**Kick-off: 5 t battery transfer cart for die and casting shops**

Integrators who re-equip press shops and foundries need a battery-driven transfer cart that steers over a plain floor, without rails. A crane sets a die or casting on it, and one person walking beside it takes the load to the next bay. Each cart goes to one site. We expect to build 30 a year.

**Load**
- Payload 5,000 kg, proof-loaded with 6,000 kg before delivery.
- The smallest base is 1,000 x 600 mm. The load's centre may lie up to 300 mm from the deck's centre, along and across.
- Clear deck at least 2,000 x 2,000 mm, no higher than 320 mm, sagging no more than 4 mm.

**Room and mass**
- With all fittings, at most 4,300 mm long, 2,450 mm wide and 700 mm high, so that the operator sees over it.
- Empty mass at most 3,600 kg. The empty cart is craned into the maintenance bay.

**Travel**
- 15 m/min. It must turn right round inside an 8 m circle.
- 48 V supply and 3 kW of travel power, the sites' standard for battery trucks. Four hours' travel between charges, and a full charge within 12 hours from a 230 V, 16 A socket.
- The floors are level but poor: one wheel may stand 20 mm off the plane of the others, and joints have 3 mm steps. Keep 40 mm of floor clearance.
- After a stop command or loss of power, it halts within 100 mm and stays put. A cart with a flat battery must still be movable.

**Surroundings**
- Indoors, 5 to 40 °C, with oil and metal dust. Battery ventilation to IEC 62485-3.

**Our shop**
We weld and machine steel handling equipment. We have no press tools or moulds for this product, though a foundry can work from a simple pattern. No milling machine here takes a piece longer than 2.5 m, so a finished frame can't be machined.

**Design reasoning**

**1. Loads to design for**

I allow 3.2 t for the empty cart, so 8.2 t rolls. I take the cart's own centre of mass as 170 mm behind mid-length, an estimate until it is weighed.

- Drive wheel, load 300 mm forward and 300 mm sideways: half of 4.4 t, plus 5 t x 0.3/1.6, is 3.1 t.
- Caster pair, load 300 mm aft and casters leading: 5.5 t.
- Wheels blocked at peak pull: 20 kN along the cart.

**2. A low deck between two housings**

A flat deck over the running gear loses at once: the beam above the drive wheels ends 532 mm from the floor, and the limit is 320. Small wheels under a flat deck lose too. With an 8 mm plate and 200 mm cross members, about 110 mm is left for a wheel that carries 3 t.

So the deck hangs between two raised housings, 640 and 860 mm long. It lies at 280 mm and is 2,300 x 2,200 mm clear. The short housing holds drives and controls, the long one casters and battery.

**3. Turning about the drive axle**

Steered wheels with 45° of lock, 2.75 m from the fixed axle, would sweep a circle of about 10.3 m. Two separately driven wheels spin the cart about the middle of their axle. The far corner is then 3.44 m away along the cart and 1.1 m across: 3.6 m radius, a 7.2 m circle. Free casters follow.

**4. Three points on a poor floor**

Four wheels on a stiff frame would let a drive wheel go light. Springs that give 20 mm under the laden cart would sink 12 mm as the load comes on. Instead both casters hang on a beam that rocks 1.25° each way on a 60 mm pin. Over the 1,300 mm caster track that is 28 mm. When both casters swing inward on reversing, they stand only 960 mm apart and it is 21 mm; 1° would give 17 mm there.

The pin's two 25 mm cross plates take the hardest load when the casters are blocked at peak pull.

- Rear plate: about 77 kN over a 1,956 mm span gives 38 kN m. On 314 cm³ that is 120 MPa. A 60 x 15 flange along the top edge provides part of that section.
- Front plate: about 84 kN. It lies on the 8 mm inner wall, which bends with it, at about 140 MPa.
- C45 pin: 84 kN x 49 mm on 21 cm³ is 196 MPa.

The 20 kN thrust also bends the plates sideways. The beam's two stop bars, welded between them, and the inner wall share that. It isn't in these sums: it must be worked out before release, then tested.

**5. Drive units**

Each wheel has a 1.5 kW motor, a 94:1 shaft-mounted reducer and a spring-applied brake. 1,500 rpm / 94 x π x 0.3 m gives 15 m/min.

| At each drive wheel | N m |
|---|---|
| Rolling, 2.8% resistance assumed | 170 |
| Steering from rest, load centred (estimate) | 700 |
| The same, load 300 mm aft (estimate) | 800 |
| Motor, 9.5 x 94 x 0.9 | 800 |
| Reducer, and controller's peak | 1,500 |
| Brake, 16 x 94 | 1,500 |

The 42CrMo4 shaft runs in two spherical roller bearings, one each side of the wheel. At 3.1 t it bends with 1.7 kN m, about 72 MPa at the keyway of its 65 mm seat. The 50 mm end sees about 65 MPa of shear at its keyway at peak. An arm holds the reducer against 1,500 N m at 202 mm, or 7.4 kN, through a rubber bush. The 300 x 150 press-on tyre is rated 3.5 t.

**6. Casters that swivel under load**

Each caster has twin 250 x 80 wheels on one leg, so that they can roll in opposite directions as it swivels. Crowned, hard treads keep the contact short. In a turn both casters can trail to the same side, one 480 mm from the beam's pin and the other 820 mm. The nearer one then takes 63% of 5.2 t, or 3.3 t. Sharing evenly, each of its wheels carries 1.6 t of its rated 2 t; on a local rise one may take the whole 3.3 t. The slewing ring takes 32 kN x 170 mm and, when blocked, 10 kN x 206 mm more: 7.5 kN m of tilt. If one wheel takes the whole load, 65 mm off the leg, it is 7.8, against 9.

**7. Frame**

Box girders run along both sides, 222 mm deep under the deck. With 5 t at mid-span, 36 kN m on 808 cm³ gives 44 MPa and 1.4 mm of sag. Six channels join them, with three ribs in each bay.

No finished frame needs milling. The drive pads are machined on the 1,956 mm wheel beam before it goes in, and the pivot plates are welded in on a mandrel through both bores.

**8. A closed room for the cells**

Twenty-four 2 V, 250 Ah lead cells weigh 420 kg, which the mass limit allows. They give 12 kWh. A wall and two bulkheads part them from fuses, isolator and charger. Gas leaves by 32 holes of 25 mm, 157 cm², where the standard asks 139.

**9. Commands, stops and cables**

The operator uses a radio remote or a plug-in pendant. Stop buttons sit at both ends, and every stop works in every mode. A safety relay drops two contactors and both brakes. For towing, an outside 24 V supply with a hold-to-release button frees the brakes through the pendant socket.

Battery leads run under the deck in one steel conduit, signal leads in the other. No cable crosses a wheel joint.

**10. Craning**

Eyes at the corners would invite a crane's hook, yet four of M16 carry only 4 x 0.7 = 2.8 t straight up, less than the cart weighs. So plain M12 bolts hold the covers. Two loose M16 eyes come with the cart and fit only the covers' own nuts, which are plugged when not in use; a label beside each nut says that it lifts the cover alone. Four welded lugs under the covers lift the empty cart at 2 t each, with sling legs within 30° of the vertical. If one leg goes slack, a lug takes 1.6 / cos 30° = 1.85 t.

**Making, at 30 a year**

- Frame, brackets and beam: laser-cut S235 plate and sawn sections, welded. Critical seats are machined on the small weldments.
- Drive wheel core: cast steel from a sand mould, with 4° draft, 8 mm pocket radii and a solid hub that is drilled later.
- Shafts, axles, pin, sleeves and caps: turned. Bearing housings: turned from ductile iron tube.
- Control box: folded 2 mm sheet.
- Bought: motors, reducers, brakes, bearings, slewing rings, tyres, caster wheels, cells, charger, controllers, safety relay and operator controls.

**Assembly and service**

1. Weld webs, channels, ribs and conduits; add wheel beam, pivot plates and battery room, then skins and deck. Paint.
2. Hang the wired control box.
3. Lift in the drive units from below and bolt them from above.
4. Lower in the levelling beam, shim it and push the pin in through a hole in the battery wall. Bolt up the casters.
5. Fit switchgear and charger, then tray and cells, and link the cells last.
6. Fit skirts and covers, then proof-load.

For a tyre change, the drive unit comes down off its four M16 bolts. On the bench the reducer slides off, and the wheel comes out with its shaft and closed bearings. The cart must be raised for this.

**Check against the brief**

- Payload 5 t: not met on the poor floor until the caster wheels are changed. On a flat one they carry 1.6 of their 2 t, and the girders see 44 of S235's 235 MPa. The 6 t proof load is to be tested.
- Load 300 mm off centre: met for stability, as 0.4 t stays on the lighter drive wheel. Strength isn't shown until the pivot plates' sideways bending is in the sums. Steering from rest is not met: with the load aft and to one side, the lighter drive wheel carries only 0.4 t and will slip, as 800 N m needs 5.3 kN there. The logic unit therefore sets the cart rolling before it lets it turn; whether this run-in fits into the 8 m circle is to be tested. A full load must stay within 400 mm of the centre line, or the cart nears the point where a drive wheel goes light.
- Clear deck and height: met, 2,300 x 2,200 mm at 280 mm.
- Sag: to be tested. Bending alone gives about 3.5 of the 4 mm, with the smallest base over one channel and 300 mm off centre; the frame's twist under such a load comes on top. That share has to be calculated first, and the frame stiffened if the total passes 4 mm.
- Overall size: met, about 3,860 x 2,200 x 568 mm over keys, buttons and bolt heads.
- Mass: met on the 3.2 t estimate; to be weighed.
- Speed, 48 V and 3 kW: met. Turning circle: 7.2 m, to be tested with the run-in.
- Four hours: met on a level floor, where travel takes about 0.6 kW at the wheels, 2.4 of the nominal 12 kWh before losses. Full power throughout would drain the battery sooner.
- Charge in 12 hours: to be tested. 250 Ah / 30 A is 8.3 hours, plus the taper.
- Floor 20 mm out of plane: not met yet. The beam follows 28 mm with the casters trailing, and 21 mm when both swing inward on reversing. A stray of 0.4 mm at a welded stop uses up that last 1 mm, so the stops need a wider gap. Also, a local rise can put up to 3.3 t on one caster wheel rated 2 t. Each wheel must be rated at least 3.6 t, a tenth more because the cart isn't weighed yet; if it is wider, the fork's room and the steering torque have to be worked out again. Clearance: met, 50 mm.
- 3 mm steps: not met from rest. They need about 14 of the 20 kN, but a friction of 0.53 with the load aft and casters leading, too much for an oily floor. With the load to one side as well, the heavier wheel gives its peak of 10 kN, and the lighter one, with 0.4 t on it, can't hold the other 4 kN even on a dry floor. The cart must take a run at them, which is to be tested: at 15 m/min it holds 256 J, and lifting 5.5 t by 3 mm takes 162 J. The buyer is still to be asked whether a run-up will do.
- Stop within 100 mm: 30 to 40 mm expected, and the spring-applied brakes then hold the cart; to be tested.
- Moving a dead cart: not met yet, as the model has no towing eye; one must be added to the frame, and towing tested. It may be towed at 15 m/min at most, because the wheels turn the motors.
- Ventilation: met, 157 cm².
- Craning the empty cart: not shown until it is weighed. The 1.85 t on a 2 t lug rests on the 3.2 t estimate; at the 3.6 t limit it would be 2.08 t. Above 3.46 t the lugs must be made stronger. A proof lift is to be done.
- 5 to 40 °C, oil and dust: to be tested, above all the heat of the controllers in their closed box.
- Steering from rest with the load aft uses the motor's whole continuous torque. The peak covers it, but only for moments.

**What holds up release**

The model below still has the 2 t caster wheels and the narrow gap at the beam's stops, and it has no towing eye. These hold up its release, as do the missing sums for the pivot plates' sideways bending and the frame's twist.

design.py (build123d, millimetres) builds the pieces and their assembly, and ends with product, the parts list, where each made piece names the folder of its shop programs. Its other words: bodies: what moves as one, the first standing still; joins: how the copies of a body hold; joints: a tree, each at 0 in the pose drawn; stops: copies that meet at the end of a range; loops: pins that close a linkage; couples: gears, screws, belts and cables; rolls: how it runs on the floor; cables: drawn only; order: each copy with the way it comes from, and how far; show: about six seconds of the product at work; along: threaded on before the wire is fixed; carries: the load of its use; yearly: how many are made in a year; spec: the ratings, loads, sizes and flows of such a product; drives: what moves each axis; tools: tool points with their payload; unit: two parts of one bought reducer or screw. Part 1 of 4:

FILE: design.py
"""Battery trackless transfer cart, 5 t, with a dropped deck. x runs across, y along; the control end leads, at -y."""

import math

from build123d import *


# ---- Body
LENGTH, WIDTH, HEIGHT = 3800, 2200, 560
CLEARANCE, DECK_Z, LIP = 50, 280, 12
FRONT_L, REAR_L = 640, 860
DECK_T, COVER_T, SIDE_T, WALL_T, SKIRT_T = 8, 6, 6, 8, 3
SKIN_X, END_Y = WIDTH / 2 - LIP, LENGTH / 2 - LIP
TOP_Z, UNDER_DECK = HEIGHT - COVER_T, DECK_Z - DECK_T
STEP_F, STEP_R = -LENGTH / 2 + FRONT_L - LIP, LENGTH / 2 - REAR_L + LIP
BACK_F, BACK_R = STEP_F - WALL_T, STEP_R + WALL_T
DECK_Y, INSIDE_X = (STEP_F + STEP_R) / 2, SKIN_X - SIDE_T
HEADER_H, HEADER_W, HEADER_T = 100, 50, 6
HEADER_Z, HEADER_TOE, HEADER_BACK = TOP_Z - HEADER_H, END_Y - HEADER_W, END_Y - HEADER_T
VENTS_Y, VENT_Z, VENT_R, VENT_SLOT, VENT_HALF, VENT_TOP = (-1537, 1245), 197, 113, 6, 132, 76
BREATHERS_Y, BREATHER_Z, BREATHER_D = (-1188, -900, 700, 1000), 126, 10
COVER_CORNER, COVER_THREAD, COVER_BOLT_X, COVER_BOLT_Y = 5, 12, 1050, 1858
EYE_THREAD, LIFT_X = 16, 900  # loose eyes fit two plugged nuts on each cover's balance line, and not the corners' threads

# ---- Frame
GIRDER_W, WEB_T, FLANGE_T, TOP_FLANGE_T, FLANGE_RUN = 110, 10, 15, 25, 60
BAY_X = SKIN_X - GIRDER_W
FLANGE_W = GIRDER_W - SIDE_T - WEB_T
FLANGE_X = INSIDE_X - FLANGE_W / 2
WINDOWS_Y, WINDOW_Z, WINDOW_SIZE = (-1560, 1255), 200, (300, 200, 50)
CHANNEL_H, CHANNEL_W, CHANNEL_T, CHANNELS, CHANNELS_END = 200, 75, 10, 6, 885  # the casters swing in under the deck behind the last one
CHANNEL_PITCH = (CHANNELS_END - BACK_F - CHANNEL_W) / (CHANNELS - 1)
RIB_H, RIB_T, RIBS_X = 180, 8, (-490, 0, 490)
CONDUIT_D, CONDUIT_WALL, CONDUIT_X, CONDUIT_Z, CONDUIT_Y = 42.4, 3.2, 120, 200, (-1310, 1355)
CONDUIT_BORE, CONDUIT_HOLE = CONDUIT_D - 2 * CONDUIT_WALL, 48  # a bowed tube still slides through the welded frame; it lies on the holes' bottoms
GUSSET_T, GUSSET_TOP, GUSSETS_X = 12, 510, (-480, -250, 250, 480)
KEEL_WINDOW = (170, 150, 40)
LEDGE_W, LEDGE_T, HOOK_X, HOOK_T, HOOK_GRIP = 25, 6, 620, 12, 14
POST_W, POST_T, POST_GAUGE, POST_END = 40, 6, 16, 24
POSTS_X = (248, 646, INSIDE_X)
SKIRT_SCREWS_X = (POSTS_X[0] + POST_GAUGE, POSTS_X[1] + POST_GAUGE, POSTS_X[2] - POST_GAUGE)
SKIRT_SCREWS_Z = (CLEARANCE + POST_END, HEADER_Z - POST_END)
FOOT_RAIL_T, FOOT_RAIL_TIP, FOOT_RAIL_ROOT, FOOT_RAIL_KNEE = 20, 80, 165, 790

# ---- Skirts and what stands behind them
OPENING_X, SEAM = 240, 1
DEVICE_X, REAR_DEVICE_X = 472, 800  # the far end's devices
LAMP_WINDOW, LAMP_SILL, SENSOR_WINDOW, SENSOR_SILL = (80, 57), 225, (56, 36), 222
BRACKET_T, BRACKET_R, BRACKET_TAB, BRACKET_DEPTH, BRACKET_SCREW, DEVICE_BACK = 2, 2, 24, 66, 12, 34
LAMP_BRACKET_W, SENSOR_BRACKET_W, BRACKET_PITCH, DEVICE_PITCH = 64, 46, 30, 24
SOCKET_AT, SOCKET_PITCH = (308, 362), 24
GAS_VENTS, GAS_VENT_D, GAS_VENT_PITCH, GAS_VENT_UP = 32, 25, 40, 75  # 157 cm2 for the cells' hydrogen, where IEC 62485-3 asks 139
SERVICE_X, SERVICE_Z, HAND_HOLE, SERVICE_EDGE, SERVICE_SPAN, SERVICE_T = 870, 395, 84, 790, (290, 430), 8  # isolator and inlet
SWITCH_Y, INLET_Y, FUSE_Z, CHARGE_FUSE_Z, EARTH_AT = 1794, 1830, 320, 360, (-940, 330)
INLET_CUTOUT, INLET_PITCH = (34, 26), 42  # IEC 60320 C20
REAR_STOP_X, REAR_STOP_Z, AERIAL_X, AERIAL_UP, AERIAL_HOLE = 750, 400, 820, 50, 12.5  # on the far end, beside the battery's room

# ---- Wheels
WHEEL_D, WHEEL_W, CORE_D, BAND_T, TRACK = 300, 150, 240, 8, 1600  # the core takes a press-on tyre 300 x 150 x 240
AXLE_Z, BAND_D = WHEEL_D / 2, CORE_D + 2 * BAND_T
HUB_D, RIM_BORE, WHEEL_WEB, POCKET_DRAFT, POCKET_R, CORE_LEAD = 120, 204, 26, 4, 8, 18  # the lead starts the tyre square

# ---- Drive unit; u runs outward along the axle from the middle of the wheel
DRIVE_Y, RATIO, MOTOR_OFFSET = -1540, 94, 160
CHEEK_U, CHEEK_T, CHEEK_R, CHEEK_HALF, CHEEK_KNEE, CHEEK_LEG, CHEEK_LEAD, TIE_T, TIE_Y = 85, 20, 100, 165, 265, 55, 5, 10, 148
PLATE_Z, PLATE_T, PLATE_W, PAD_T, PAD_W = 370, 20, 250, 22, 150
PAD_Z = PLATE_Z + PLATE_T
BEAM_Z, WHEEL_BEAM = PAD_Z + PAD_T, (200, 120, 10)
PAD_BOLTS, DOWEL_Y, DOWEL_D, DOWEL_SLOT = (90, 270), 135, 12, 2
DOWEL_TIGHT, DOWEL_FREE = DOWEL_D - 0.03, DOWEL_D + 0.05
HOUSING_U, HOUSING_D, HOUSING_L, HOUSING_PILOT, HOUSING_PCD, HOUSING_BOLTS = CHEEK_U + CHEEK_T, 196, 28, 130, 166, 5
ROLLER_BORE, ROLLER_D, ROLLER_W, ROLLER_U, FLOAT = 60, 110, 28, 97, 2  # bearing 22212
GREASE_GROOVE, GREASE_HOLES, GREASE_HOLE_D = (6, 1.5), 3, 3  # in its outer ring, type W33
SEAL_BORE, SEAL_D, SEAL_W, SEAL_SHOULDER, CAP_T, CAP_POCKET = 75, 95, 10, (84, 3), 10, 18
CAP_U, NIPPLE_AT = HOUSING_U + HOUSING_L, 7
WHEEL_BORE, WHEEL_KEY, GEAR_BORE, GEAR_KEY, GEAR_KEY_U = 65, (18, 11, 125, 7), 50, (14, 9, 160, 5.5), -263  # keys DIN 6885 A
WHEEL_KEY_TOP, KEY_GRIP = 4.4, 0.03  # P9 keyways in the shaft
HOLLOW_U, HOLLOW_L, CASE_L, ADAPTER_L, END_PLATE_T = -160, 210, 186, 24, 12
CASE_W, CASE_TOP, CASE_WALL, OUTPUT_WHEEL = 200, MOTOR_OFFSET + 85, 10, 174
ARM_T, ARM_PIN, ARM_BOLTS, ARM_BOSS_D = 12, (135, 150), ((-62, 112), (62, 112), (-45, 190), (45, 190)), 80
BUSH_D, BUSH_W, BUSH_SLEEVE, BUSH_L = 60, 60, 34, 74  # 3.7 MPa in the rubber under the brake's 1,500 N m
CASE_U, BUSH_U, BUSH_SEAT = HOLLOW_U - ARM_T - CASE_L, -HOUSING_U - BUSH_L / 2, BUSH_D - 0.05
MOTOR_U, MOTOR_L, MOTOR_D, MOTOR_FLANGE, MOTOR_SPIGOT, MOTOR_PCD = CASE_U - ADAPTER_L, 200, 125, 130, 110, 145
BRAKE_L, BRAKE_PCD, BRAKE_PLUG_Z, ENCODER_PCD = 55, 108, 42, 72
COUPLING_SCREW_R, COUPLING_SCREW_Z, HUB_SCREW_R, HUB_SCREW_Z = 19, -15, 9, 8

# ---- Levelling beam and casters
# The beam rocks freely between its stops, so the frame stands on three points and an uneven floor takes no load off a drive wheel.
CASTER_TRACK, TRAIL, PIVOT_Z, ROCK = 1300, 170, 454, 1.25
PIVOT_GAP, PIVOT_T, PIVOT_BOTTOM, PIVOT_TOP, PIVOT_SHOULDER, PIVOT_SLOPE = 125, 25, 290, 540, 475, (520, 590)
PIVOT_OUT, PIN_D, PIN_PLAY, PIVOT_FLOAT, PIVOT_FLANGE_W = PIVOT_GAP + PIVOT_T, 60, 0.2, 0.5, 60
SWIVEL_Y = BACK_R + PIVOT_OUT  # the front pivot plate lies on the inner wall
KEEPER_T, KEEPER_BITE, KEEPER_BOLTS = 8, 8, ((-28, 37), (28, 37))
CLIPS_X, CLIP_Z, CLIP_ROW, CLIP_EAR = (-700, -520, -340, 0, 340, 520, 700), 372, 7, 23
POWER_CLIPS_X, POWER_CLIP_Z = (-520, -340, 340, 520, 700), 425
SOLE_Z, SOLE_T, SOLE_W, SPINE_T, SPINE_GAP, SPINE_TOP, SPINE_FLAT, SPINE_KNEE, SPINE_END = 380, 20, 170, 15, 63, 515, 520, 600, 750
BEAM_BOSS_D, BEAM_BOSS_L, BRONZE_D, BRONZE_L, BRONZE_COLLAR = 90, 232, 70, 60, 5
STOP_X, STOP_W, STOP_H = 360, 60, 40
STOP_Z = PIVOT_Z - (PIVOT_Z - SOLE_Z) / math.cos(math.radians(ROCK)) - (STOP_X + STOP_W / 2) * math.tan(math.radians(ROCK))
HEAD_D, HEAD_T, HEAD_PILOT, HEAD_BOLTS, HEAD_REGISTER, HEAD_RECESS, HEAD_COUNTERBORE = 240, 35, 120, (184, 72), 3, (166, 13), (17.5, 11)
RING_BORE, RING_D, RING_T, RING_STEP, RING_RACE, RING_INNER_PCD, RING_OUTER_PCD, RING_SCREWS = 120, 230, 35, 3, 175, 145, 205, 8  # slewing ring
HEAD_Z, CROWN_D, CROWN_T, CROWN_SPIGOT, CROWN_THREAD = SOLE_Z - HEAD_T, 170, 45, 6, 22
RING_Z = HEAD_Z + HEAD_REGISTER - RING_T
CROWN_Z, CROWN_SPIGOT_D = RING_Z - CROWN_T, RING_BORE - 0.15
CROWN_HUB, LEG_T, LEG_TOP, LEG_R, LEG_BORE = (146, 12), 40, 120, 55, 50
CASTER_D, CASTER_W, CASTER_TREAD_T, CASTER_CAMBER, CASTER_U, CASTER_FLOAT = 250, 80, 20, 250, 65, 0.5  # twin wheels, their treads crowned to that radius
CASTER_Z, CASTER_CORE_D, CASTER_AXLE_END = CASTER_D / 2, CASTER_D - 2 * CASTER_TREAD_T, CASTER_U + CASTER_W / 2 + CASTER_FLOAT
BALL_BORE, BALL_D, BALL_W = 40, 80, 18  # bearing 6208
AXLE_JOURNAL, AXLE_TIGHT, AXLE_SHOULDER = BALL_BORE - 0.03, LEG_BORE + 0.07, CASTER_U - CASTER_W / 2

# ---- Lifting lugs, under the covers on the two members that carry the wheels
# The empty cart is craned by these alone, with its covers off. Working load 2 t each, with sling legs within 30 degrees of the vertical.
HOIST_X, HOIST_FOOT, HOIST_LAND = 910, 80, 15
HOIST_T, HOIST_EYE, HOIST_R, HOIST_HOLE = 25, (45, 70), 40, 25  # for a 4.75 t bow shackle, EN 13889: pin 22, jaw 31
HOIST_FEET = ((1, DRIVE_Y + WHEEL_BEAM[0] / 2, BEAM_Z + (WHEEL_BEAM[1] - HOIST_FOOT) / 2),
              (-1, SWIVEL_Y + PIVOT_GAP, PIVOT_SHOULDER - HOIST_LAND - HOIST_FOOT))  # the way that the lug points, y, z

# ---- Battery
CELL_L, CELL_W, CELL_H, CELL_COLUMNS, CELL_ROWS, POLE_H = 158, 93, 370, 8, 3, 20
POLE_X, LINK_D, LINK_H, LINK_T = (CELL_L - CELL_W) / 2, 30, 14, 8
TRAY_Y, TRAY_T, TRAY_R, TRAY_H, TRAY_L, TRAY_BOLTS = 1688, 4, 4, 220, 1370, (1324, 210)
TRAY_IN_X, TRAY_IN_Y = CELL_L * CELL_COLUMNS / 2 + 2, CELL_W * CELL_ROWS / 2 + 2
BEARER_W, BEARER_T, BEARER_Y = 80, 8, END_Y - SKIRT_T - POST_W - TRAY_Y  # the rear bearer backs the feet of the far skirt's posts
TRAY_Z = CLEARANCE + BEARER_T
CELL_Z = TRAY_Z + TRAY_T
CELL_TOP = CELL_Z + CELL_H
TRAY_EAR, TRAY_EAR_W, CLAMP_W, CLAMP_T, CLAMP_X = 46, 150, 25, 10, 662
CHARGER_X, CHARGER_PITCH, FUSE_PITCH, ISOLATOR_PITCH = -830, 150, 116, 76
LUG_Z, FRONT_ROW, REAR_ROW = CELL_TOP + POLE_H + LINK_H / 2, TRAY_Y - CELL_W, TRAY_Y + CELL_W
# A wall and two bulkheads shut the cells off from all that can spark. Air comes in below, and leaves by the rear header.
PARTITION_Y, PARTITION_T, PARTITION_WING, BULKHEAD_X = TRAY_Y - BEARER_Y, 3, 470, 700
PIN_HOLE, PIN_DROP = 100, 34  # the pivot pin passes it low, under the header, and is then raised to its bores
PIN_HOLE_Z = PIVOT_Z - PIN_DROP / 2
PARTITION_SILL, PARTITION_TOP, EDGE_SEAL = CLEARANCE + BEARER_W, TOP_Z - 6, (10, 10, 8)  # the seal's width, grip and free height
POWER_HOLE, SIGNAL_HOLE = 25.5, 16.5  # for glands M25 and M16
WALL_POWER = {"plus": (780, POWER_CLIP_Z), "minus": (-665, LUG_Z)}
WALL_SIGNAL = {lead: (x, CLIP_Z + (row - 1.5) * CLIP_ROW) for lead, x, row in (("stop", 745, 0), ("lamp", 780, 1), ("aerial", 815, 2), ("charge fuse", 850, 3),
                                                                               ("charger", -780, 3), ("sensor", -815, 1), ("interlock", -850, 0))}
PLUS_GLAND, CHARGER_GLAND = (1, FRONT_ROW, LUG_Z), (-1, TRAY_Y + 63, 500)  # in the bulkheads: side, y, z

# ---- Control box
BOX_X, BOX_BOTTOM, BOX_TOP, BOX_T, BOX_R, DOOR_DEPTH = 215, 52, 426, 2, 2, 20
BOX_Z, BOX_H, BOX_FRONT = (BOX_BOTTOM + BOX_TOP) / 2, BOX_TOP - BOX_BOTTOM, -END_Y + DOOR_DEPTH
HINGE_X, KNUCKLE_R, HINGE_SCREWS = 146, 3, (24, 10)
HINGE_Z = BOX_TOP + KNUCKLE_R
BOX_MOUTH, COLLAR_SIZE, COLLAR_R, COLLAR_L = BOX_FRONT + BOX_T, (408, 342), 6, 16  # the collar's inside
GASKET_W, GASKET_T, CORNER_GAP = 10, 6, 0.2  # the collar presses the gasket by a third
STAY_FOOT, STAY_HEAD, STAY_OFF = (BOX_FRONT + 18, 80), (12 - END_Y, HINGE_Z - 100), 10  # y, z
STAY_SLEEVE, STAY_LUG = 10, (20, 18, 3)  # they keep the stay inside the collar
ROW_Z, KEY_X, METER_X, STOP_BUTTON_X, SELECTOR_X = 295, -130, -45, 40, 125
KNOBS_AT, KNOB_DEPTH, LOCK_Z, BUTTON_HOLE, METER_HOLE = ((182, 320), (182, 272)), 40, 97, 22.3, 52.5  # IEC 60947-5-1 holes
TIES_X, TIE_Z, TIE_EYE = (KEY_X, METER_X, STOP_BUTTON_X, SELECTOR_X, 185, 160), 362, 8  # one for each lead on the door
HANGER_W, HANGER_T, HANGER_X, HANGER_Z, BOX_BOLTS_Z = 50, 8, 183, (56, 520), (92, 394)
BOX_BACK = DRIVE_Y - WHEEL_BEAM[0] / 2 - HANGER_T
SINK_W, SINK_Z, SINK_T, SINK_SCREWS = 400, (78, 416), 10, ((110, 205), (-110, 205))
SINK_FACE = BOX_BACK - BOX_T - SINK_T
CONTROLLERS_AT, CONTROLLER_HOLES = ((88, 140), (-88, 140)), (120, 106)
RAIL_AT, RAIL_L, RAIL_PITCH, LOGIC_X, CONVERTER_X = (-85, 262), 200, 184, -60, -145
SHORT_RAIL_AT, SHORT_RAIL_L, SHORT_RAIL_PITCH, SAFETY_X, STRIP_X = (-145, 366), 100, 86, -121, -158
CONTACTORS_AT, BLOCK_AT, CONTROL_FUSE_AT, RESISTOR_AT, EAR_PITCH = ((140, 262), (140, 366)), (55, 262), (186, 262), (95, 366), 88
BOARD_AT, BOARD_SIZE, BOARD_HOLES, BOARD_T, SPACER_L, HEADER_HIGH = (0, 366), (160, 80), (150, 70), 1.6, 10, 12
BOARD_MOUNTS = [(i * BOARD_HOLES[0] / 2, j * BOARD_HOLES[1] / 2) for i in (1, 0, -1) for j in (1, -1)]
TERMINALS = {"supply": (-61, -31), "contactor": (-43, -31), "logic": (-17, -31), "right brake": (17, -31), "left brake": (50, -31),
             "lamps": (-36, 31), "safety relay": (36, 31), "towing": (62, 31)}  # on the board
RECEIVER_Y, RECEIVER_PITCH = -1740, 136
POWER_GLANDS = ((1, -1685, 125), (-1, -1685, 125), (1, -1765, 277), (1, -1810, 225))  # side, y, z
SIGNAL_GLANDS = ((1, -1685, 172), (-1, -1685, 172), (1, -1778, 345), (-1, -1778, 345), (1, -1780, 385), (1, -1825, 362),
                 (-1, -1780, 385), (-1, -1825, 385), (-1, -1775, 200), (-1, -1815, 200), (-1, -1795, 160), (-1, -1735, 200))

# ---- The load
WEIGHT_L, WEIGHT_W, WEIGHT_H, WEIGHT_LUG = 1080, 580, 300, (120, 520, 215)
WEIGHTS_AT = ((45, -130, 4), (40, -70, -4), (35, -85, -5))

# ---- Threads
PITCH = {3: 0.5, 4: 0.7, 5: 0.8, 6: 1, 8: 1.25, 10: 1.5, 12: 1.75, 16: 2}
CLEAR = {3: 3.4, 4: 4.5, 6: 6.6, 8: 9, 10: 11, 12: 13.5, 16: 17.5}
END_THREAD, CLINCH_HOLE = 40, 5.4
SIDES = (1, -1)
UP, DOWN = (Align.CENTER, Align.CENTER, Align.MIN), (Align.CENTER, Align.CENTER, Align.MAX)


# ======================================================================== Sketch helpers
def grid(dx, dy):
    return [(i * dx / 2, j * dy / 2) for i in SIDES for j in SIDES]


def pair(pitch, x=0, y=0):
    return [(x + i * pitch / 2, y) for i in SIDES]


def polar(pcd, count, start=0):
    return [(pcd / 2 * math.cos(a), pcd / 2 * math.sin(a)) for a in (math.radians(start + 360 * k / count) for k in range(count))]


def around(centre, places):
    return [(centre[0] + x, centre[1] + y) for x, y in places]


def mirrored(half):
    """An outline from its +x half."""
    return [*half, *[(-x, y) for x, y in reversed(half)]]


def half_section(*corners):
    """A turned piece's half section from corners (diameter, z) or (diameter, z, chamfer)."""
    spots = [Vector(c[0] / 2, c[1]) for c in corners]
    outline = []
    for k, (corner, spot) in enumerate(zip(corners, spots)):
        neighbours = (spots[k - 1], spots[(k + 1) % len(spots)])
        outline += [spot + (n - spot).normalized() * corner[2] for n in neighbours] if len(corner) > 2 else [spot]
    with BuildSketch(Plane.XZ) as section:
        with BuildLine():
            Polyline(*outline, close=True)
        make_face()
    return section.sketch


def ring_section(bore, outside, z0, z1, edge=0):
    broken = (edge,) if edge else ()
    return half_section((bore, z0, *broken), (outside, z0, *broken), (outside, z1, *broken), (bore, z1, *broken))


def blind_thread(d, depth):
    """A tapped hole going down from z = 0, with its tap drill's run-out and point."""
    core, floor = d - PITCH[d], -depth - 3 * PITCH[d]
    with BuildPart() as hole:
        revolve(half_section((0, 0), (d, 0), (d, -depth), (core, -depth), (core, floor), (0, floor - 0.3 * core)))
    return hole.part


def angle_section(w, h, wall):
    with BuildSketch() as section:
        Rectangle(w, wall, align=Align.MIN)
        Rectangle(wall, h, align=Align.MIN)
    return section.sketch


def folded(t, r, width, height):
    """The edge of a sheet that lies on z = 0 to t out to y = width, and is folded there to a leg of that outside height."""
    with BuildSketch(Plane.YZ) as section:
        Polygon((0, 0), (width, 0), (width, height), (width - t, height), (width - t, t), (0, t), align=None)
        fillet(section.vertices().sort_by_distance((width, 0))[0], r + t)
        fillet(section.vertices().sort_by_distance((width - t, t))[0], r)
    return section.sketch


def plate(outline, t, holes=()):
    """A flat piece from its corners and its holes: (diameter, places)."""
    with BuildPart() as piece:
        with BuildSketch():
            with BuildLine():
                Polyline(*outline, close=True)
            make_face()
            for d, places in holes:
                with Locations(*places):
                    Circle(d / 2, mode=Mode.SUBTRACT)
        extrude(amount=t, dir=(0, 0, 1))
    return piece.part


def oblong(x0, x1, y0, y1):
    return [(x0, y0), (x1, y0), (x1, y1), (x0, y1)]


def centred(w, h):
    return oblong(-w / 2, w / 2, -h / 2, h / 2)


def turned(section):
    with BuildPart() as piece:
        revolve(section)
    return piece.part


# ======================================================================== Welded frame
def wheel_vent():
    """The wheel-shaped vent that is cut through the side plate beside each wheel."""
    def arc_slot(inner, outer, start, end):
        with BuildSketch() as slot:
            Circle(outer)
            Circle(inner, mode=Mode.SUBTRACT)
            fan = [(2 * outer * math.cos(math.radians(a)), 2 * outer * math.sin(math.radians(a))) for a in (start, (start + end) / 2, end)]
            Polygon((0, 0), *fan, align=None, mode=Mode.INTERSECT)
        return slot.sketch

    w, h, s = VENT_HALF, VENT_TOP, VENT_SLOT
    with BuildSketch() as vent:
        add(arc_slot(VENT_R - s, VENT_R, -42, 7))
        add(arc_slot(VENT_R - s, VENT_R, -87, -47))
        add(arc_slot(65, 83, -86, 6))
        Polygon((48, h - s), (w - s, h - s), (w - s, 43), (w - 19, 33), (w - 15, 28), (w, 40), (w, h), (48, h), align=None)
        mirror(about=Plane.YZ)
        Circle(24)
        with Locations((0, h - 13)):
            Rectangle(64, 26)
    return vent.sketch


def make_side_plate():
    """Skin and outer web of the box girder; x runs along the cart, y up."""
    foot = END_Y - SKIRT_T - SEAM
    with BuildPart() as piece:
        with BuildSketch():
            Polygon((-foot, CLEARANCE), (foot, CLEARANCE), (foot, HEADER_Z), (END_Y, HEADER_Z), (END_Y, TOP_Z), (STEP_R, TOP_Z), (STEP_R, UNDER_DECK),
                    (STEP_F, UNDER_DECK), (STEP_F, TOP_Z), (-END_Y, TOP_Z), (-END_Y, HEADER_Z), (-foot, HEADER_Z), align=None)
            with Locations(*[(y, VENT_Z) for y in VENTS_Y]):
                add(wheel_vent(), mode=Mode.SUBTRACT)
            with Locations(*[(y, BREATHER_Z) for y in BREATHERS_Y]):
                Circle(BREATHER_D / 2, mode=Mode.SUBTRACT)
        extrude(amount=SIDE_T)
    return piece.part


def make_girder_web():
    shelf = HEADER_Z + HEADER_T
    with BuildPart() as piece:
        with BuildSketch():
            Polygon((-HEADER_TOE, CLEARANCE), (HEADER_TOE, CLEARANCE), (HEADER_TOE, shelf), (HEADER_BACK, shelf), (HEADER_BACK, TOP_Z), (BACK_R, TOP_Z),
                    (BACK_R, UNDER_DECK), (BACK_F, UNDER_DECK), (BACK_F, TOP_Z), (-HEADER_BACK, TOP_Z), (-HEADER_BACK, shelf), (-HEADER_TOE, shelf), align=None)
            with Locations(*[(y, WINDOW_Z) for y in WINDOWS_Y]):
                RectangleRounded(*WINDOW_SIZE, mode=Mode.SUBTRACT)
        extrude(amount=WEB_T)
    return piece.part


def make_bottom_flange():
    return plate(centred(FLANGE_W, 2 * HEADER_TOE), FLANGE_T)


def make_deck_flange():
    """Runs on past both inside corners of the U"""
    return plate(centred(FLANGE_W, STEP_R - STEP_F + 2 * FLANGE_RUN), FLANGE_T)


def housing_flange(back):
    return plate(oblong(back, HEADER_BACK, -FLANGE_W / 2, FLANGE_W / 2), TOP_FLANGE_T, [(COVER_THREAD, [(COVER_BOLT_Y, COVER_BOLT_X - FLANGE_X)])])


def make_front_flange():
    return housing_flange(-BACK_F)


def make_rear_flange():
    return housing_flange(BACK_R)


def make_girder_diaphragm():
    """Backs the girder's web at both inside corners of the U, and at the end of the rear pivot plate"""
    return plate(oblong(-FLANGE_W / 2, FLANGE_W / 2, CLEARANCE + FLANGE_T, UNDER_DECK - FLANGE_T), WALL_T)


def make_cross_member():
    with BuildPart() as piece:
        with BuildSketch():
            Rectangle(CHANNEL_H, CHANNEL_W, align=(Align.CENTER, Align.MIN))
            with Locations((0, CHANNEL_T)):
                Rectangle(CHANNEL_H - 2 * CHANNEL_T, CHANNEL_W, align=(Align.CENTER, Align.MIN), mode=Mode.SUBTRACT)
        extrude(amount=BAY_X, both=True)
        with Locations(Plane.XZ), Locations(*[(CONDUIT_Z + (CONDUIT_HOLE - CONDUIT_D) / 2 - UNDER_DECK + CHANNEL_H / 2, s * CONDUIT_X) for s in SIDES]):
            Hole(CONDUIT_HOLE / 2, CHANNEL_T)
    return piece.part


def make_deck_rib():
    return plate([(CHANNEL_T, -RIB_H), (CHANNEL_PITCH, -RIB_H), (CHANNEL_PITCH, 0), (CHANNEL_W, 0), (CHANNEL_W, -CHANNEL_T), (CHANNEL_T, -CHANNEL_T)], RIB_T)


def make_conduit():
    return turned(ring_section(CONDUIT_BORE, CONDUIT_D, *CONDUIT_Y))


def make_deck_plate():
    return plate(oblong(-WIDTH / 2, WIDTH / 2, STEP_F, STEP_R), DECK_T)


def make_inner_wall():
    return plate(oblong(-INSIDE_X, INSIDE_X, UNDER_DECK, TOP_Z), WALL_T)


def make_front_gusset():
    reach, toe = BACK_F - DRIVE_Y - WHEEL_BEAM[0] / 2, BEAM_Z + 2 * WHEEL_BEAM[2]
    return plate([(0, DECK_Z), (20, DECK_Z), (reach, toe), (reach, GUSSET_TOP), (0, GUSSET_TOP)], GUSSET_T)


def make_wheel_beam():
    w, h, wall = WHEEL_BEAM
    with BuildPart() as piece:
        with BuildSketch():
            RectangleRounded(w, h, 2 * wall)
            RectangleRounded(w - 2 * wall, h - 2 * wall, wall, mode=Mode.SUBTRACT)
        extrude(amount=BAY_X, both=True)
        with Locations(Plane.XZ.offset(h / 2)), Locations((0, CONDUIT_X)):
            Hole(BREATHER_D / 2, wall)
    return piece.part


def make_wheel_pad():
    with BuildPart() as piece:
        add(plate(centred(PAD_W, 2 * CHEEK_HALF), PAD_T, [(CLEAR[16], grid(*PAD_BOLTS)), (DOWEL_FREE, [(0, DOWEL_Y)])]))
        with BuildSketch(), Locations((0, -DOWEL_Y)):
            SlotCenterToCenter(DOWEL_SLOT, DOWEL_FREE, rotation=90)
        extrude(amount=PAD_T, mode=Mode.SUBTRACT)
    return piece.part


def pivot_plate(tapped):
    """The pin lies in the plate itself; its shoulders clear the cover's hooks."""
    half = [(BAY_X, PIVOT_BOTTOM), (BAY_X, PIVOT_SHOULDER), (PIVOT_SLOPE[1], PIVOT_SHOULDER), (PIVOT_SLOPE[0], PIVOT_TOP)]
    return plate(mirrored(half), PIVOT_T, [(PIN_D, [(0, PIVOT_Z)]), *tapped])


CLIP_SCREWS = [(x, z + CLIP_EAR) for z, row in ((CLIP_Z, CLIPS_X), (POWER_CLIP_Z, POWER_CLIPS_X)) for x in row]
SWITCH_SCREWS = pair(FUSE_PITCH, SERVICE_X, FUSE_Z) + pair(ISOLATOR_PITCH, SERVICE_X, SERVICE_Z)
CHARGE_FUSE_SCREWS = pair(FUSE_PITCH, SERVICE_X, CHARGE_FUSE_Z)


def make_front_pivot_plate():
    """The two holes beside the bore take the jig's bolts"""
    return pivot_plate([(CLEAR[8], around((0, PIVOT_Z), KEEPER_BOLTS))])


def make_rear_pivot_plate():
    """Also carries the pin's keeper and the cable clips"""
    return pivot_plate([(10, around((0, PIVOT_Z), KEEPER_BOLTS)), (6, CLIP_SCREWS)])


def make_pivot_flange():
    """Stiffens the top edge of the rear pivot plate, which takes the whole load of the trailing casters"""
    return plate(oblong(-PIVOT_SLOPE[0], PIVOT_SLOPE[0], 0, PIVOT_FLANGE_W), FLANGE_T)


def make_switch_plate():
    """Carries both fuses, and the isolator behind its hand hole"""
    return plate(oblong(SERVICE_EDGE, BAY_X, *SERVICE_SPAN), SERVICE_T, [(6, SWITCH_SCREWS + CHARGE_FUSE_SCREWS)])


def make_inlet_plate():
    """Carries the mains inlet behind its hand hole, and the frame's earth screw"""
    with BuildPart() as piece:
        add(plate(oblong(-BAY_X, -SERVICE_EDGE, *SERVICE_SPAN), SERVICE_T, [(3, pair(INLET_PITCH, -SERVICE_X, SERVICE_Z)), (6, [EARTH_AT])]))
        with BuildSketch(), Locations((-SERVICE_X, SERVICE_Z)):
            RectangleRounded(*INLET_CUTOUT, 4)
        extrude(amount=SERVICE_T, mode=Mode.SUBTRACT)
    return piece.part


def make_battery_wall():
    """Stands on the front bearer, between the battery and the casters. Every lead passes it in a gland; the pivot pin goes in by the middle hole"""
    edge = BULKHEAD_X + PARTITION_T
    half = [(BAY_X, PARTITION_SILL), (BAY_X, PARTITION_WING), (edge, PARTITION_WING), (edge, PARTITION_TOP)]
    return plate(mirrored(half), PARTITION_T, [(PIN_HOLE, [(0, PIN_HOLE_Z)]), (POWER_HOLE, WALL_POWER.values()), (SIGNAL_HOLE, WALL_SIGNAL.values())])


def bulkhead(d, gland):
    """Reaches down between the bearers, and round the header's toe; x runs along the cart, y up."""
    front, back, reach, toe = PARTITION_Y + PARTITION_T, END_Y - SKIRT_T - SEAM, BEARER_Y - BEARER_T - SEAM, HEADER_TOE - SEAM
    under, over = HEADER_Z - SEAM, HEADER_Z + HEADER_T + SEAM
    return plate([(front, PARTITION_SILL), (TRAY_Y - reach, PARTITION_SILL), (TRAY_Y - reach, TRAY_Z), (TRAY_Y + reach, TRAY_Z), (TRAY_Y + reach, PARTITION_SILL),
                  (back, PARTITION_SILL), (back, under), (toe, under), (toe, over), (HEADER_BACK, over), (HEADER_BACK, PARTITION_TOP), (front, PARTITION_TOP)],
                 PARTITION_T, [(d, [gland[1:]])])


def make_switch_bulkhead():
    return bulkhead(POWER_HOLE, PLUS_GLAND)


def make_charger_bulkhead():
    return bulkhead(SIGNAL_HOLE, CHARGER_GLAND)


def make_beam_stop():
    with BuildPart() as piece:
        Box(STOP_W, STOP_H, 2 * PIVOT_GAP)
    return piece.part


def make_lifting_lug():
    """Its foot lies on x = 0 and takes a 10 mm fillet weld all round; the eye leans toward the crane's hook"""
    eye = Vector(HOIST_EYE)

    def tangent(corner, side):
        ray = Vector(corner) - eye
        return eye + ray.normalized().rotate(Axis.Z, side * math.degrees(math.acos(HOIST_R / ray.length))) * HOIST_R

    heel, toe = (0, 0), (0, HOIST_FOOT)
    with BuildPart() as piece:
        with BuildSketch():
            with BuildLine():
                flanks = Polyline(tangent(toe, -1), toe, heel, tangent(heel, 1))
                ThreePointArc(flanks @ 1, eye + (HOIST_R, 0), flanks @ 0)
            make_face()
        extrude(amount=HOIST_T)
        with Locations(HOIST_EYE):
            Hole(HOIST_HOLE / 2)
    return piece.part


def make_header():
    with BuildPart() as piece:
        extrude(angle_section(HEADER_W, HEADER_H, HEADER_T), INSIDE_X, both=True)
    return piece.part


def make_rear_header():
    """Lets the gas out from under the battery's cover, and carries the aerial"""
    with BuildPart() as piece:
        add(make_header())
        with Locations(Plane.YZ), Locations((GAS_VENT_UP, 0)), GridLocations(0, GAS_VENT_PITCH, 1, GAS_VENTS):
            Hole(GAS_VENT_D / 2, HEADER_T)
        with Locations(Plane.YZ), Locations((AERIAL_UP, -AERIAL_X)):
            Hole(AERIAL_HOLE / 2, HEADER_T)
    return piece.part


def make_cover_ledge():
    with BuildPart() as piece:
        Box(LEDGE_W, LEDGE_T, 2 * BAY_X, align=(Align.MIN, Align.MIN, Align.CENTER))
    return piece.part


def make_skirt_post():
    half = (HEADER_Z - CLEARANCE) / 2
    with BuildPart() as piece:
        extrude(angle_section(POST_W, POST_W, POST_T), half, both=True)
        with Locations(Plane.XZ), Locations(*[(POST_GAUGE, s * (half - POST_END)) for s in SIDES]):
            Hole(3, POST_T)
    return piece.part


def make_foot_rail():
    """Backs the lower edge of a front skirt and the feet of its posts from the girder; y runs aft from the skirt"""
    def round_post(x):
        return [(x - SEAM, POST_W), (x + POST_T, POST_W), (x + POST_T, 2 * POST_T), (x + POST_W + SEAM, 2 * POST_T), (x + POST_W + SEAM, SEAM)]

    inner, middle, end, girder = *POSTS_X[:2], POSTS_X[2] - POST_W - SEAM, HEADER_W - SKIRT_T
    return plate([*round_post(inner), (middle - SEAM, SEAM), *round_post(middle), (end, SEAM), (end, girder), (BAY_X, girder),
                  (BAY_X, FOOT_RAIL_ROOT), (FOOT_RAIL_KNEE, FOOT_RAIL_ROOT), (inner - SEAM, FOOT_RAIL_TIP)], FOOT_RAIL_T)


def make_battery_bearer():
    gauge = BEARER_Y - TRAY_BOLTS[1] / 2
    with BuildPart() as piece:
        extrude(angle_section(BEARER_W, BEARER_W, BEARER_T), BAY_X, both=True)
        with Locations(Plane.XZ):
            with Locations(*[(gauge, s * TRAY_BOLTS[0] / 2) for s in SIDES]):
                Hole(4, BEARER_T)
            with Locations(*[(gauge, s * CHARGER_X + k * CHARGER_PITCH / 2) for s in SIDES for k in SIDES]):
                Hole(3, BEARER_T)
    return piece.part


def make_box_hanger():
    return plate(oblong(-HANGER_W / 2, HANGER_W / 2, *HANGER_Z), HANGER_T, [(CLEAR[8] + 1, [(0, z) for z in BOX_BOLTS_Z]), (6, [(0, CONDUIT_Z + CLIP_EAR)])])


def make_box_keel():
    """Backs the control box against a knock, and ties the wheel beam to the first cross member; x runs along the cart, y up"""
    front, foot = BOX_BACK + SEAM, UNDER_DECK - CHANNEL_H
    with BuildPart() as piece:
        with BuildSketch():
            Polygon((front, foot), (BACK_F, foot), (BACK_F, UNDER_DECK), (DRIVE_Y + WHEEL_BEAM[0] / 2, BEAM_Z), (front, BEAM_Z), align=None)
            with Locations(((front + BACK_F) / 2 - 20, (foot + BEAM_Z) / 2 - 20)):
                RectangleRounded(*KEEL_WINDOW, mode=Mode.SUBTRACT)
        extrude(amount=GUSSET_T)
    return piece.part


# ======================================================================== Covers and skirts
def cover(length):
    with BuildPart() as piece:
        holes = [(CLEAR[COVER_THREAD], pair(2 * COVER_BOLT_X, 0, COVER_BOLT_Y)), (CLEAR[EYE_THREAD], pair(2 * LIFT_X, 0, (LENGTH - length) / 2))]
        add(plate(oblong(-WIDTH / 2, WIDTH / 2, LENGTH / 2 - length, LENGTH / 2), COVER_T, holes))
        fillet(piece.edges().filter_by(Axis.Z).filter_by(lambda edge: abs(edge.center().X) > SKIN_X), COVER_CORNER)
    return piece.part


def make_front_cover():
    return cover(FRONT_L)


def make_rear_cover():
    return cover(REAR_L)


def make_cover_hook():
    """Reaches under the ledge and keeps the cover's inner edge down"""
    tip, heel, jaw = LEDGE_W - HOOK_GRIP, LEDGE_W + 4, -LEDGE_T - 0.5
    return plate([(tip, -22), (heel + 28, -22), (heel + 28, 0), (heel, 0), (heel, jaw), (tip + 5, jaw), (tip, jaw - 4)], HOOK_T)


def skirt(x0, x1, lamp_x=None, sensor_x=None, holes=()):
    """x runs to the right as seen from outside, y up."""
    screws = [(s * x, z) for s in SIDES for x in SKIRT_SCREWS_X for z in SKIRT_SCREWS_Z if x0 < s * x < x1]
    with BuildPart() as piece:
        with BuildSketch():
            Polygon(*oblong(x0, x1, CLEARANCE, HEADER_Z - SEAM), align=None)
            for x, size, sill in ((lamp_x, LAMP_WINDOW, LAMP_SILL), (sensor_x, SENSOR_WINDOW, SENSOR_SILL)):
                if x:
                    with Locations((x, sill + size[1] / 2)):
                        RectangleRounded(*size, 5, mode=Mode.SUBTRACT)
                    with Locations(*pair(BRACKET_PITCH, x, sill - BRACKET_SCREW)):
                        Circle(CLINCH_HOLE / 2, mode=Mode.SUBTRACT)
            for d, places in ((CLEAR[6] + 0.9, screws), *holes):
                with Locations(*places):
                    Circle(d / 2, mode=Mode.SUBTRACT)
        extrude(amount=SKIRT_T)
    return piece.part


def make_lamp_skirt():
    return skirt(-SKIN_X, -OPENING_X, lamp_x=-DEVICE_X)


def make_sensor_skirt():
    return skirt(OPENING_X, SKIN_X, sensor_x=DEVICE_X, holes=[(20.5, [SOCKET_AT]), (3, around(SOCKET_AT, grid(SOCKET_PITCH, SOCKET_PITCH)))])


def make_rear_skirt():
    return skirt(-SKIN_X, SKIN_X, -REAR_DEVICE_X, REAR_DEVICE_X, [(HAND_HOLE, pair(2 * SERVICE_X, 0, SERVICE_Z)), (BUTTON_HOLE, [(-REAR_STOP_X, REAR_STOP_Z)])])


def device_bracket(width):
    """A shelf that reaches in through the window, with a tab on the skirt's face; it is drawn upside down."""
    inside = BRACKET_DEPTH - BRACKET_T
    with BuildPart() as piece:
        extrude(folded(BRACKET_T, BRACKET_R, BRACKET_DEPTH, BRACKET_TAB), width / 2, both=True)
        fillet(piece.edges().filter_by(Axis.Y).group_by(Axis.Z)[-1], 4)
        with Locations(*pair(DEVICE_PITCH, 0, inside - DEVICE_BACK)):
            Hole(CLEAR[4] / 2, BRACKET_T)
        with Locations(Plane.XZ.offset(-inside)), Locations(*pair(BRACKET_PITCH, 0, BRACKET_T + BRACKET_R + BRACKET_SCREW)):
            Hole(CLEAR[4] / 2, BRACKET_T)
    return piece.part


def make_lamp_bracket():
    return device_bracket(LAMP_BRACKET_W)


def make_sensor_bracket():
    return device_bracket(SENSOR_BRACKET_W)


# ======================================================================== Wheels
def wheel_pocket(side, width=WHEEL_W, hub=HUB_D, rim=RIM_BORE):
    """The drafted hollow between hub and rim on one side of the web."""
    face, floor = side * (width / 2 + 10), side * WHEEL_WEB / 2
    lean = 2 * abs(face - floor) * math.tan(math.radians(POCKET_DRAFT))
    with BuildSketch(Plane.XZ) as section:
        with BuildLine():
            Polyline((hub / 2, face), ((hub + lean) / 2, floor), ((rim - lean) / 2, floor), (rim / 2, face), close=True)
        make_face()
        fillet([v for v in section.vertices() if abs(v.Y - floor) < 0.01], POCKET_R)
    return section.sketch


def make_drive_wheel_core():
    h = WHEEL_W / 2
    with BuildPart() as piece:
        revolve(half_section((CORE_D, -h, 1), (CORE_D, h - CORE_LEAD - 2), (CORE_D - 1, h - CORE_LEAD), (CORE_D - 1, h, 2), (WHEEL_BORE, h, 1), (WHEEL_BORE, -h, 1)))
        for side in SIDES:
            revolve(wheel_pocket(side), mode=Mode.SUBTRACT)
        Box(WHEEL_BORE / 2 + WHEEL_KEY_TOP, WHEEL_KEY[0], WHEEL_W, align=(Align.MIN, Align.CENTER, Align.CENTER), mode=Mode.SUBTRACT)
    return piece.part


# ======================================================================== Drive unit
def make_drive_plate():
    return plate(centred(PLATE_W, 2 * CHEEK_HALF), PLATE_T, [(16, grid(*PAD_BOLTS)), (DOWEL_TIGHT, [(0, s * DOWEL_Y) for s in SIDES])])


*CHEEK_BOLTS, CAP_BOLT = polar(HOUSING_PCD, HOUSING_BOLTS, -18)  # the lowest one only holds the cap to its housing


def cheek(slot):
    top, knee, mouth = PLATE_Z - AXLE_Z, CHEEK_KNEE - AXLE_Z, HOUSING_PILOT / 2 + CHEEK_LEAD
    lean = math.atan2(knee, CHEEK_HALF) - math.acos(CHEEK_R / math.hypot(CHEEK_HALF, knee))
    x, y = CHEEK_R * math.cos(lean), CHEEK_R * math.sin(lean)
    with BuildPart() as piece:
        with BuildSketch():
            with BuildLine():
                Polyline((x, y), (CHEEK_HALF, knee), (CHEEK_HALF, top), (-CHEEK_HALF, top), (-CHEEK_HALF, knee), (-x, y))
                ThreePointArc((-x, y), (0, -CHEEK_R), (x, y))
            make_face()
            Circle(slot / 2, mode=Mode.SUBTRACT)
            Polygon(*mirrored([(CHEEK_R, -CHEEK_R), (CHEEK_R, -CHEEK_LEG), (mouth, -CHEEK_LEG), (slot / 2, 2 * mouth - slot - CHEEK_LEG), (slot / 2, 0)]), align=None, mode=Mode.SUBTRACT)
        extrude(amount=CHEEK_T, dir=(0, 0, 1))
        with Locations(*CHEEK_BOLTS):
            Hole(6)
        with Locations(*pair(2 * ARM_PIN[0], 0, ARM_PIN[1])):
            Hole(8)
    return piece.part


def make_drive_cheek():
    """Stands on its housing's pilot and is open below: the wheel comes out with its shaft and shut bearings, and the tyre presses off over them"""
    return cheek(HOUSING_PILOT)


def make_drive_web():
    """Boxes the cheeks in against side loads"""
    return plate(oblong(-CHEEK_U, CHEEK_U, CHEEK_KNEE, PLATE_Z), TIE_T)

def make_bearing_housing():
    """The seal stops on a shoulder at the wheel's side; grease comes in by one radial hole and is relieved by the other"""
    pilot, seat, (lip, lip_t) = HOUSING_PILOT - 0.15, ROLLER_U - HOUSING_U, SEAL_SHOULDER
    with BuildPart() as piece:
        revolve(half_section((lip, -CHEEK_T - lip_t, 0.5), (pilot, -CHEEK_T - lip_t, 1), (pilot, 0), (HOUSING_D, 0, 1), (HOUSING_D, HOUSING_L, 1),
                             (ROLLER_D, HOUSING_L, 1), (ROLLER_D, seat), (SEAL_D, seat, 0.5), (SEAL_D, -CHEEK_T), (lip, -CHEEK_T)))
        with Locations(*CHEEK_BOLTS):
            Hole(CLEAR[12] / 2)
        with Locations(CAP_BOLT):
            Hole(6)
        with Locations(*[Plane((s * HOUSING_D / 2, 0, NIPPLE_AT), z_dir=(s, 0, 0)) for s in SIDES]):
            Cylinder(3, 8, align=DOWN, mode=Mode.SUBTRACT)
            Cylinder(2.5, (HOUSING_D - ROLLER_D) / 2 + 2, align=DOWN, mode=Mode.SUBTRACT)
    return piece.part


def bearing_cap(*corners):
    with BuildPart() as piece:
        revolve(half_section(*corners))
        with Locations(*CHEEK_BOLTS, CAP_BOLT):
            Hole(CLEAR[12] / 2)
    return piece.part


def make_blind_cap():
    """Locates the outer bearing, with 0.2 of end play"""
    spigot, nose = ROLLER_D - 0.1, ROLLER_U + ROLLER_W - CAP_U + 0.2
    return bearing_cap((0, CAP_POCKET), (98, CAP_POCKET), (98, nose), (spigot, nose, 1), (spigot, 0), (HOUSING_D, 0, 1), (HOUSING_D, CAP_T, 1), (120, CAP_T), (120, CAP_POCKET + 6, 2), (0, CAP_POCKET + 6))


def make_seal_cap():
    """Leaves the inner bearing free to float"""
    spigot, nose = ROLLER_D - 0.1, ROLLER_U + ROLLER_W - CAP_U + 2 * FLOAT
    return bearing_cap((80, nose), (spigot, nose, 1), (spigot, 0), (HOUSING_D, 0, 1), (HOUSING_D, CAP_T, 1), (SEAL_D, CAP_T, 0.5), (SEAL_D, 0), (80, 0))


SHAFT_ENDS = (HOLLOW_U - HOLLOW_L + 4, ROLLER_U + ROLLER_W - 2)
SEAT_60, SEAT_65, SEAT_50 = ROLLER_BORE + 0.02, WHEEL_BORE + 0.05, GEAR_BORE - 0.02  # the wheel's seat is a p6 press fit
KEYWAYS = ((0, WHEEL_BORE, WHEEL_KEY), (GEAR_KEY_U, GEAR_BORE, GEAR_KEY))


def make_drive_shaft():
    (tail, nose), h, collar = SHAFT_ENDS, WHEEL_W / 2, -ROLLER_U - FLOAT
    with BuildPart() as piece:
        revolve(half_section((0, tail), (SEAT_50, tail, 1), (SEAT_50, HOLLOW_U + 2), (SEAT_60, HOLLOW_U + 2, 1), (SEAT_60, collar), (SEAL_BORE, collar, 1),
                             (SEAL_BORE, -h, 1), (SEAT_65, -h), (SEAT_65, h - 2, 1), (SEAT_60, h - 2), (SEAT_60, nose, 1), (0, nose)))
        for u, d, (width, _, length, depth) in KEYWAYS:
            with BuildSketch(Plane.YZ.offset(d / 2 - depth)):
                with Locations((0, u)):
                    SlotOverall(length, width - KEY_GRIP, rotation=90)
            extrude(amount=depth + 1, mode=Mode.SUBTRACT)
        with Locations(Pos(0, 0, nose), Pos(0, 0, tail) * Rot(180, 0, 0)):
            add(blind_thread(16, END_THREAD), mode=Mode.SUBTRACT)
    return piece.part


def make_outer_sleeve():
    return turned(ring_section(ROLLER_BORE + 0.1, SEAL_BORE, WHEEL_W / 2, ROLLER_U, 0.5))


def make_inner_sleeve():
    return turned(ring_section(ROLLER_BORE + 0.1, SEAL_BORE, HOLLOW_U, -ROLLER_U - FLOAT - ROLLER_W, 0.5))


def make_end_plate():
    return turned(ring_section(CLEAR[16], 70, 0, END_PLATE_T))


def make_torque_arm():
    with BuildPart() as piece:
        with BuildSketch():
            Polygon((-84, 90), (ARM_PIN[0] + 56, 90), (ARM_PIN[0] + 56, 212), (-66, 212), align=None)
            fillet(vertices(), 18)
        extrude(amount=ARM_T)
        with Locations(*ARM_BOLTS):
            Hole(CLEAR[12] / 2)
        with Locations(ARM_PIN):
            Hole(ARM_BOSS_D / 2 + 0.2)
    return piece.part


def make_arm_boss():
    """Holds the torque bush over its whole length"""
    return turned(ring_section(BUSH_SEAT, ARM_BOSS_D, -BUSH_W / 2, BUSH_W / 2, 1))


# ======================================================================== Levelling beam and casters
def make_beam_sole():
    with BuildPart() as piece:
        with BuildSketch():
            Rectangle(CASTER_TRACK, SOLE_W)
            with Locations(*pair(CASTER_TRACK)):
                RectangleRounded(HEAD_D, HEAD_D - 20, 30)
        extrude(amount=SOLE_T)
        with Locations(*pair(CASTER_TRACK)):
            Hole(HEAD_PILOT / 2 + 0.2)
            with Locations(*grid(*HEAD_BOLTS)):
                Hole(CLEAR[16] / 2)
    return piece.part


def make_beam_web():
    foot = SOLE_Z + SOLE_T
    half = [(SPINE_END, foot), (SPINE_END, foot + 40), (SPINE_KNEE, SPINE_TOP)]
    return plate(mirrored(half), SPINE_T, [(BEAM_BOSS_D + 0.4, [(0, PIVOT_Z)])])


def make_beam_top():
    """The hole lets the grease gun in"""
    return plate(centred(2 * SPINE_FLAT, SOLE_W), FLANGE_T, [(30, [(0, 0)])])


def make_beam_diaphragm():
    return plate(oblong(-SPINE_GAP, SPINE_GAP, SOLE_Z + SOLE_T, SPINE_TOP), SPINE_T)


def make_beam_boss():
    with BuildPart() as piece:
        revolve(ring_section(BRONZE_D, BEAM_BOSS_D, -BEAM_BOSS_L / 2, BEAM_BOSS_L / 2, 1))
        with Locations(Plane.YZ.offset(BEAM_BOSS_D / 2)):
            Cylinder(3, 12, align=DOWN, mode=Mode.SUBTRACT)
    return piece.part


def make_pivot_bush():
    d = BRONZE_D + 0.06
    return turned(half_section((PIN_D, -BRONZE_L, 0.5), (d, -BRONZE_L, 1), (d, 0), (85, 0), (85, BRONZE_COLLAR, 0.5), (PIN_D, BRONZE_COLLAR, 1)))


def make_pivot_pin():
    d, nose, end = PIN_D - PIN_PLAY, 1 - PIVOT_OUT, PIVOT_OUT + 20
    with BuildPart() as piece:
        revolve(half_section((0, nose), (d, nose, 3), (d, end, 2), (0, end)))
        with Locations((0, PIN_D / 2 - KEEPER_BITE, PIVOT_OUT - 0.2)):
            Box(PIN_D, PIN_D, KEEPER_T + 0.4, align=(Align.CENTER, Align.MIN, Align.MIN), mode=Mode.SUBTRACT)
    return piece.part


def make_keeper_plate():
    return plate(oblong(-45, 45, PIN_D / 2 - KEEPER_BITE + 0.2, 54), KEEPER_T, [(CLEAR[10], KEEPER_BOLTS)])


def make_swivel_head():
    """Takes the slewing ring below; its pilot centres it in the beam"""
    (recess, deep), register, top = HEAD_RECESS, RING_D + 0.2, HEAD_T + SOLE_T
    with BuildPart() as piece:
        revolve(half_section((register, 0, 0.5), (HEAD_D, 0, 1), (HEAD_D, HEAD_T, 1), (HEAD_PILOT, HEAD_T), (HEAD_PILOT, top, 1), (0, top),
                             (0, deep), (recess, deep), (recess, HEAD_REGISTER), (register, HEAD_REGISTER)))
        with Locations(*grid(*HEAD_BOLTS)):
            Hole(8)
        with Locations((0, 0, HEAD_T)), Locations(*polar(RING_OUTER_PCD, RING_SCREWS)):
            CounterBoreHole(CLEAR[10] / 2, HEAD_COUNTERBORE[0] / 2, HEAD_COUNTERBORE[1])
    return piece.part


def make_fork_crown():
    (hub, step), spigot, top = CROWN_HUB, CROWN_SPIGOT_D, CROWN_T + CROWN_SPIGOT
    with BuildPart() as piece:
        revolve(half_section((0, 0), (hub, 0, 1), (hub, step), (CROWN_D, step, 1), (CROWN_D, CROWN_T), (spigot, CROWN_T), (spigot, top, 1), (0, top)))
        with Locations((0, 0, CROWN_T)), Locations(*polar(RING_INNER_PCD, RING_SCREWS)):
            add(blind_thread(10, CROWN_THREAD), mode=Mode.SUBTRACT)
    return piece.part


def make_fork_leg():
    """Stands between the twin wheels; the axle lies on the origin, x runs aft"""
    top = CROWN_Z - CASTER_Z
    shoulders = [Vector(s * LEG_TOP / 2 - TRAIL, top) for s in SIDES]
    turns = [math.atan2(p.Y, p.X) - s * math.acos(LEG_R / p.length) for s, p in zip(SIDES, shoulders)]
    aft, fore = [Vector(LEG_R * math.cos(a), LEG_R * math.sin(a)) for a in turns]
    with BuildPart() as piece:
        with BuildSketch():
            with BuildLine():
                Polyline(aft, *shoulders, fore)
                ThreePointArc(fore, (0, -LEG_R), aft)
            make_face()
        extrude(amount=LEG_T, dir=(0, 0, 1))
        Hole(LEG_BORE / 2)
    return piece.part


def make_caster_axle():
    """Pressed into the leg up to its collar, so that it cannot turn. Each wheel floats between a shoulder and a washer: its bearings are never preloaded"""
    journal, tight, shoulder, h, end = AXLE_JOURNAL, AXLE_TIGHT, AXLE_SHOULDER, LEG_T / 2, CASTER_AXLE_END
    with BuildPart() as piece:
        revolve(half_section((0, -end), (journal, -end, 1), (journal, -shoulder), (tight, -shoulder, 1), (tight, h), (58, h), (58, h + 3, 0.5), (LEG_BORE, h + 3),
                             (LEG_BORE, shoulder, 0.5), (journal, shoulder), (journal, end, 1), (0, end)))
        with Locations(Pos(0, 0, end), Pos(0, 0, -end) * Rot(180, 0, 0)):
            add(blind_thread(16, END_THREAD), mode=Mode.SUBTRACT)
    return piece.part


def make_axle_washer():
    return turned(ring_section(CLEAR[16], LEG_BORE, 0, END_PLATE_T))


# ======================================================================== Battery tray
def make_battery_tray():
    with BuildPart() as piece:
        extrude(folded(TRAY_T, TRAY_R, TRAY_IN_Y + TRAY_T, TRAY_H), TRAY_L / 2, both=True)
        mirror(about=Plane.XZ)
        with Locations(*grid(*TRAY_BOLTS)):
            Hole(CLEAR[8] / 2 + 0.5, TRAY_T)
    return piece.part


def make_tray_end():
    """y runs up from the tray's floor; the ear at the top takes the clamp bars"""
    with BuildPart() as piece:
        extrude(folded(TRAY_T, TRAY_R, CELL_H, TRAY_EAR), TRAY_EAR_W / 2, both=True)
        with BuildSketch():
            Polygon(*mirrored([(TRAY_IN_Y - TRAY_R, 0), (TRAY_IN_Y, TRAY_R), (TRAY_IN_Y, TRAY_H - TRAY_T), (TRAY_EAR_W / 2, CELL_H - 40)]), align=None)
        extrude(amount=TRAY_T)
        with Locations(Plane.XZ.offset(-CELL_H)), Locations(*pair(CELL_W, 0, CLAMP_X - TRAY_IN_X)):
            Hole(CLEAR[8] / 2, TRAY_T)
    return piece.part


def make_clamp_bar():
    with BuildPart() as piece:
        Box(2 * CLAMP_X + 30, CLAMP_W, CLAMP_T, align=UP)
        with Locations(*pair(2 * CLAMP_X)):
            Hole(CLEAR[8] / 2 + 0.5)
    return piece.part


# ======================================================================== Control box
BOX_DEPTH = BOX_BACK - BOX_MOUTH
BOX_BOLTS = [(s * HANGER_X, z) for s in SIDES for z in BOX_BOLTS_Z]
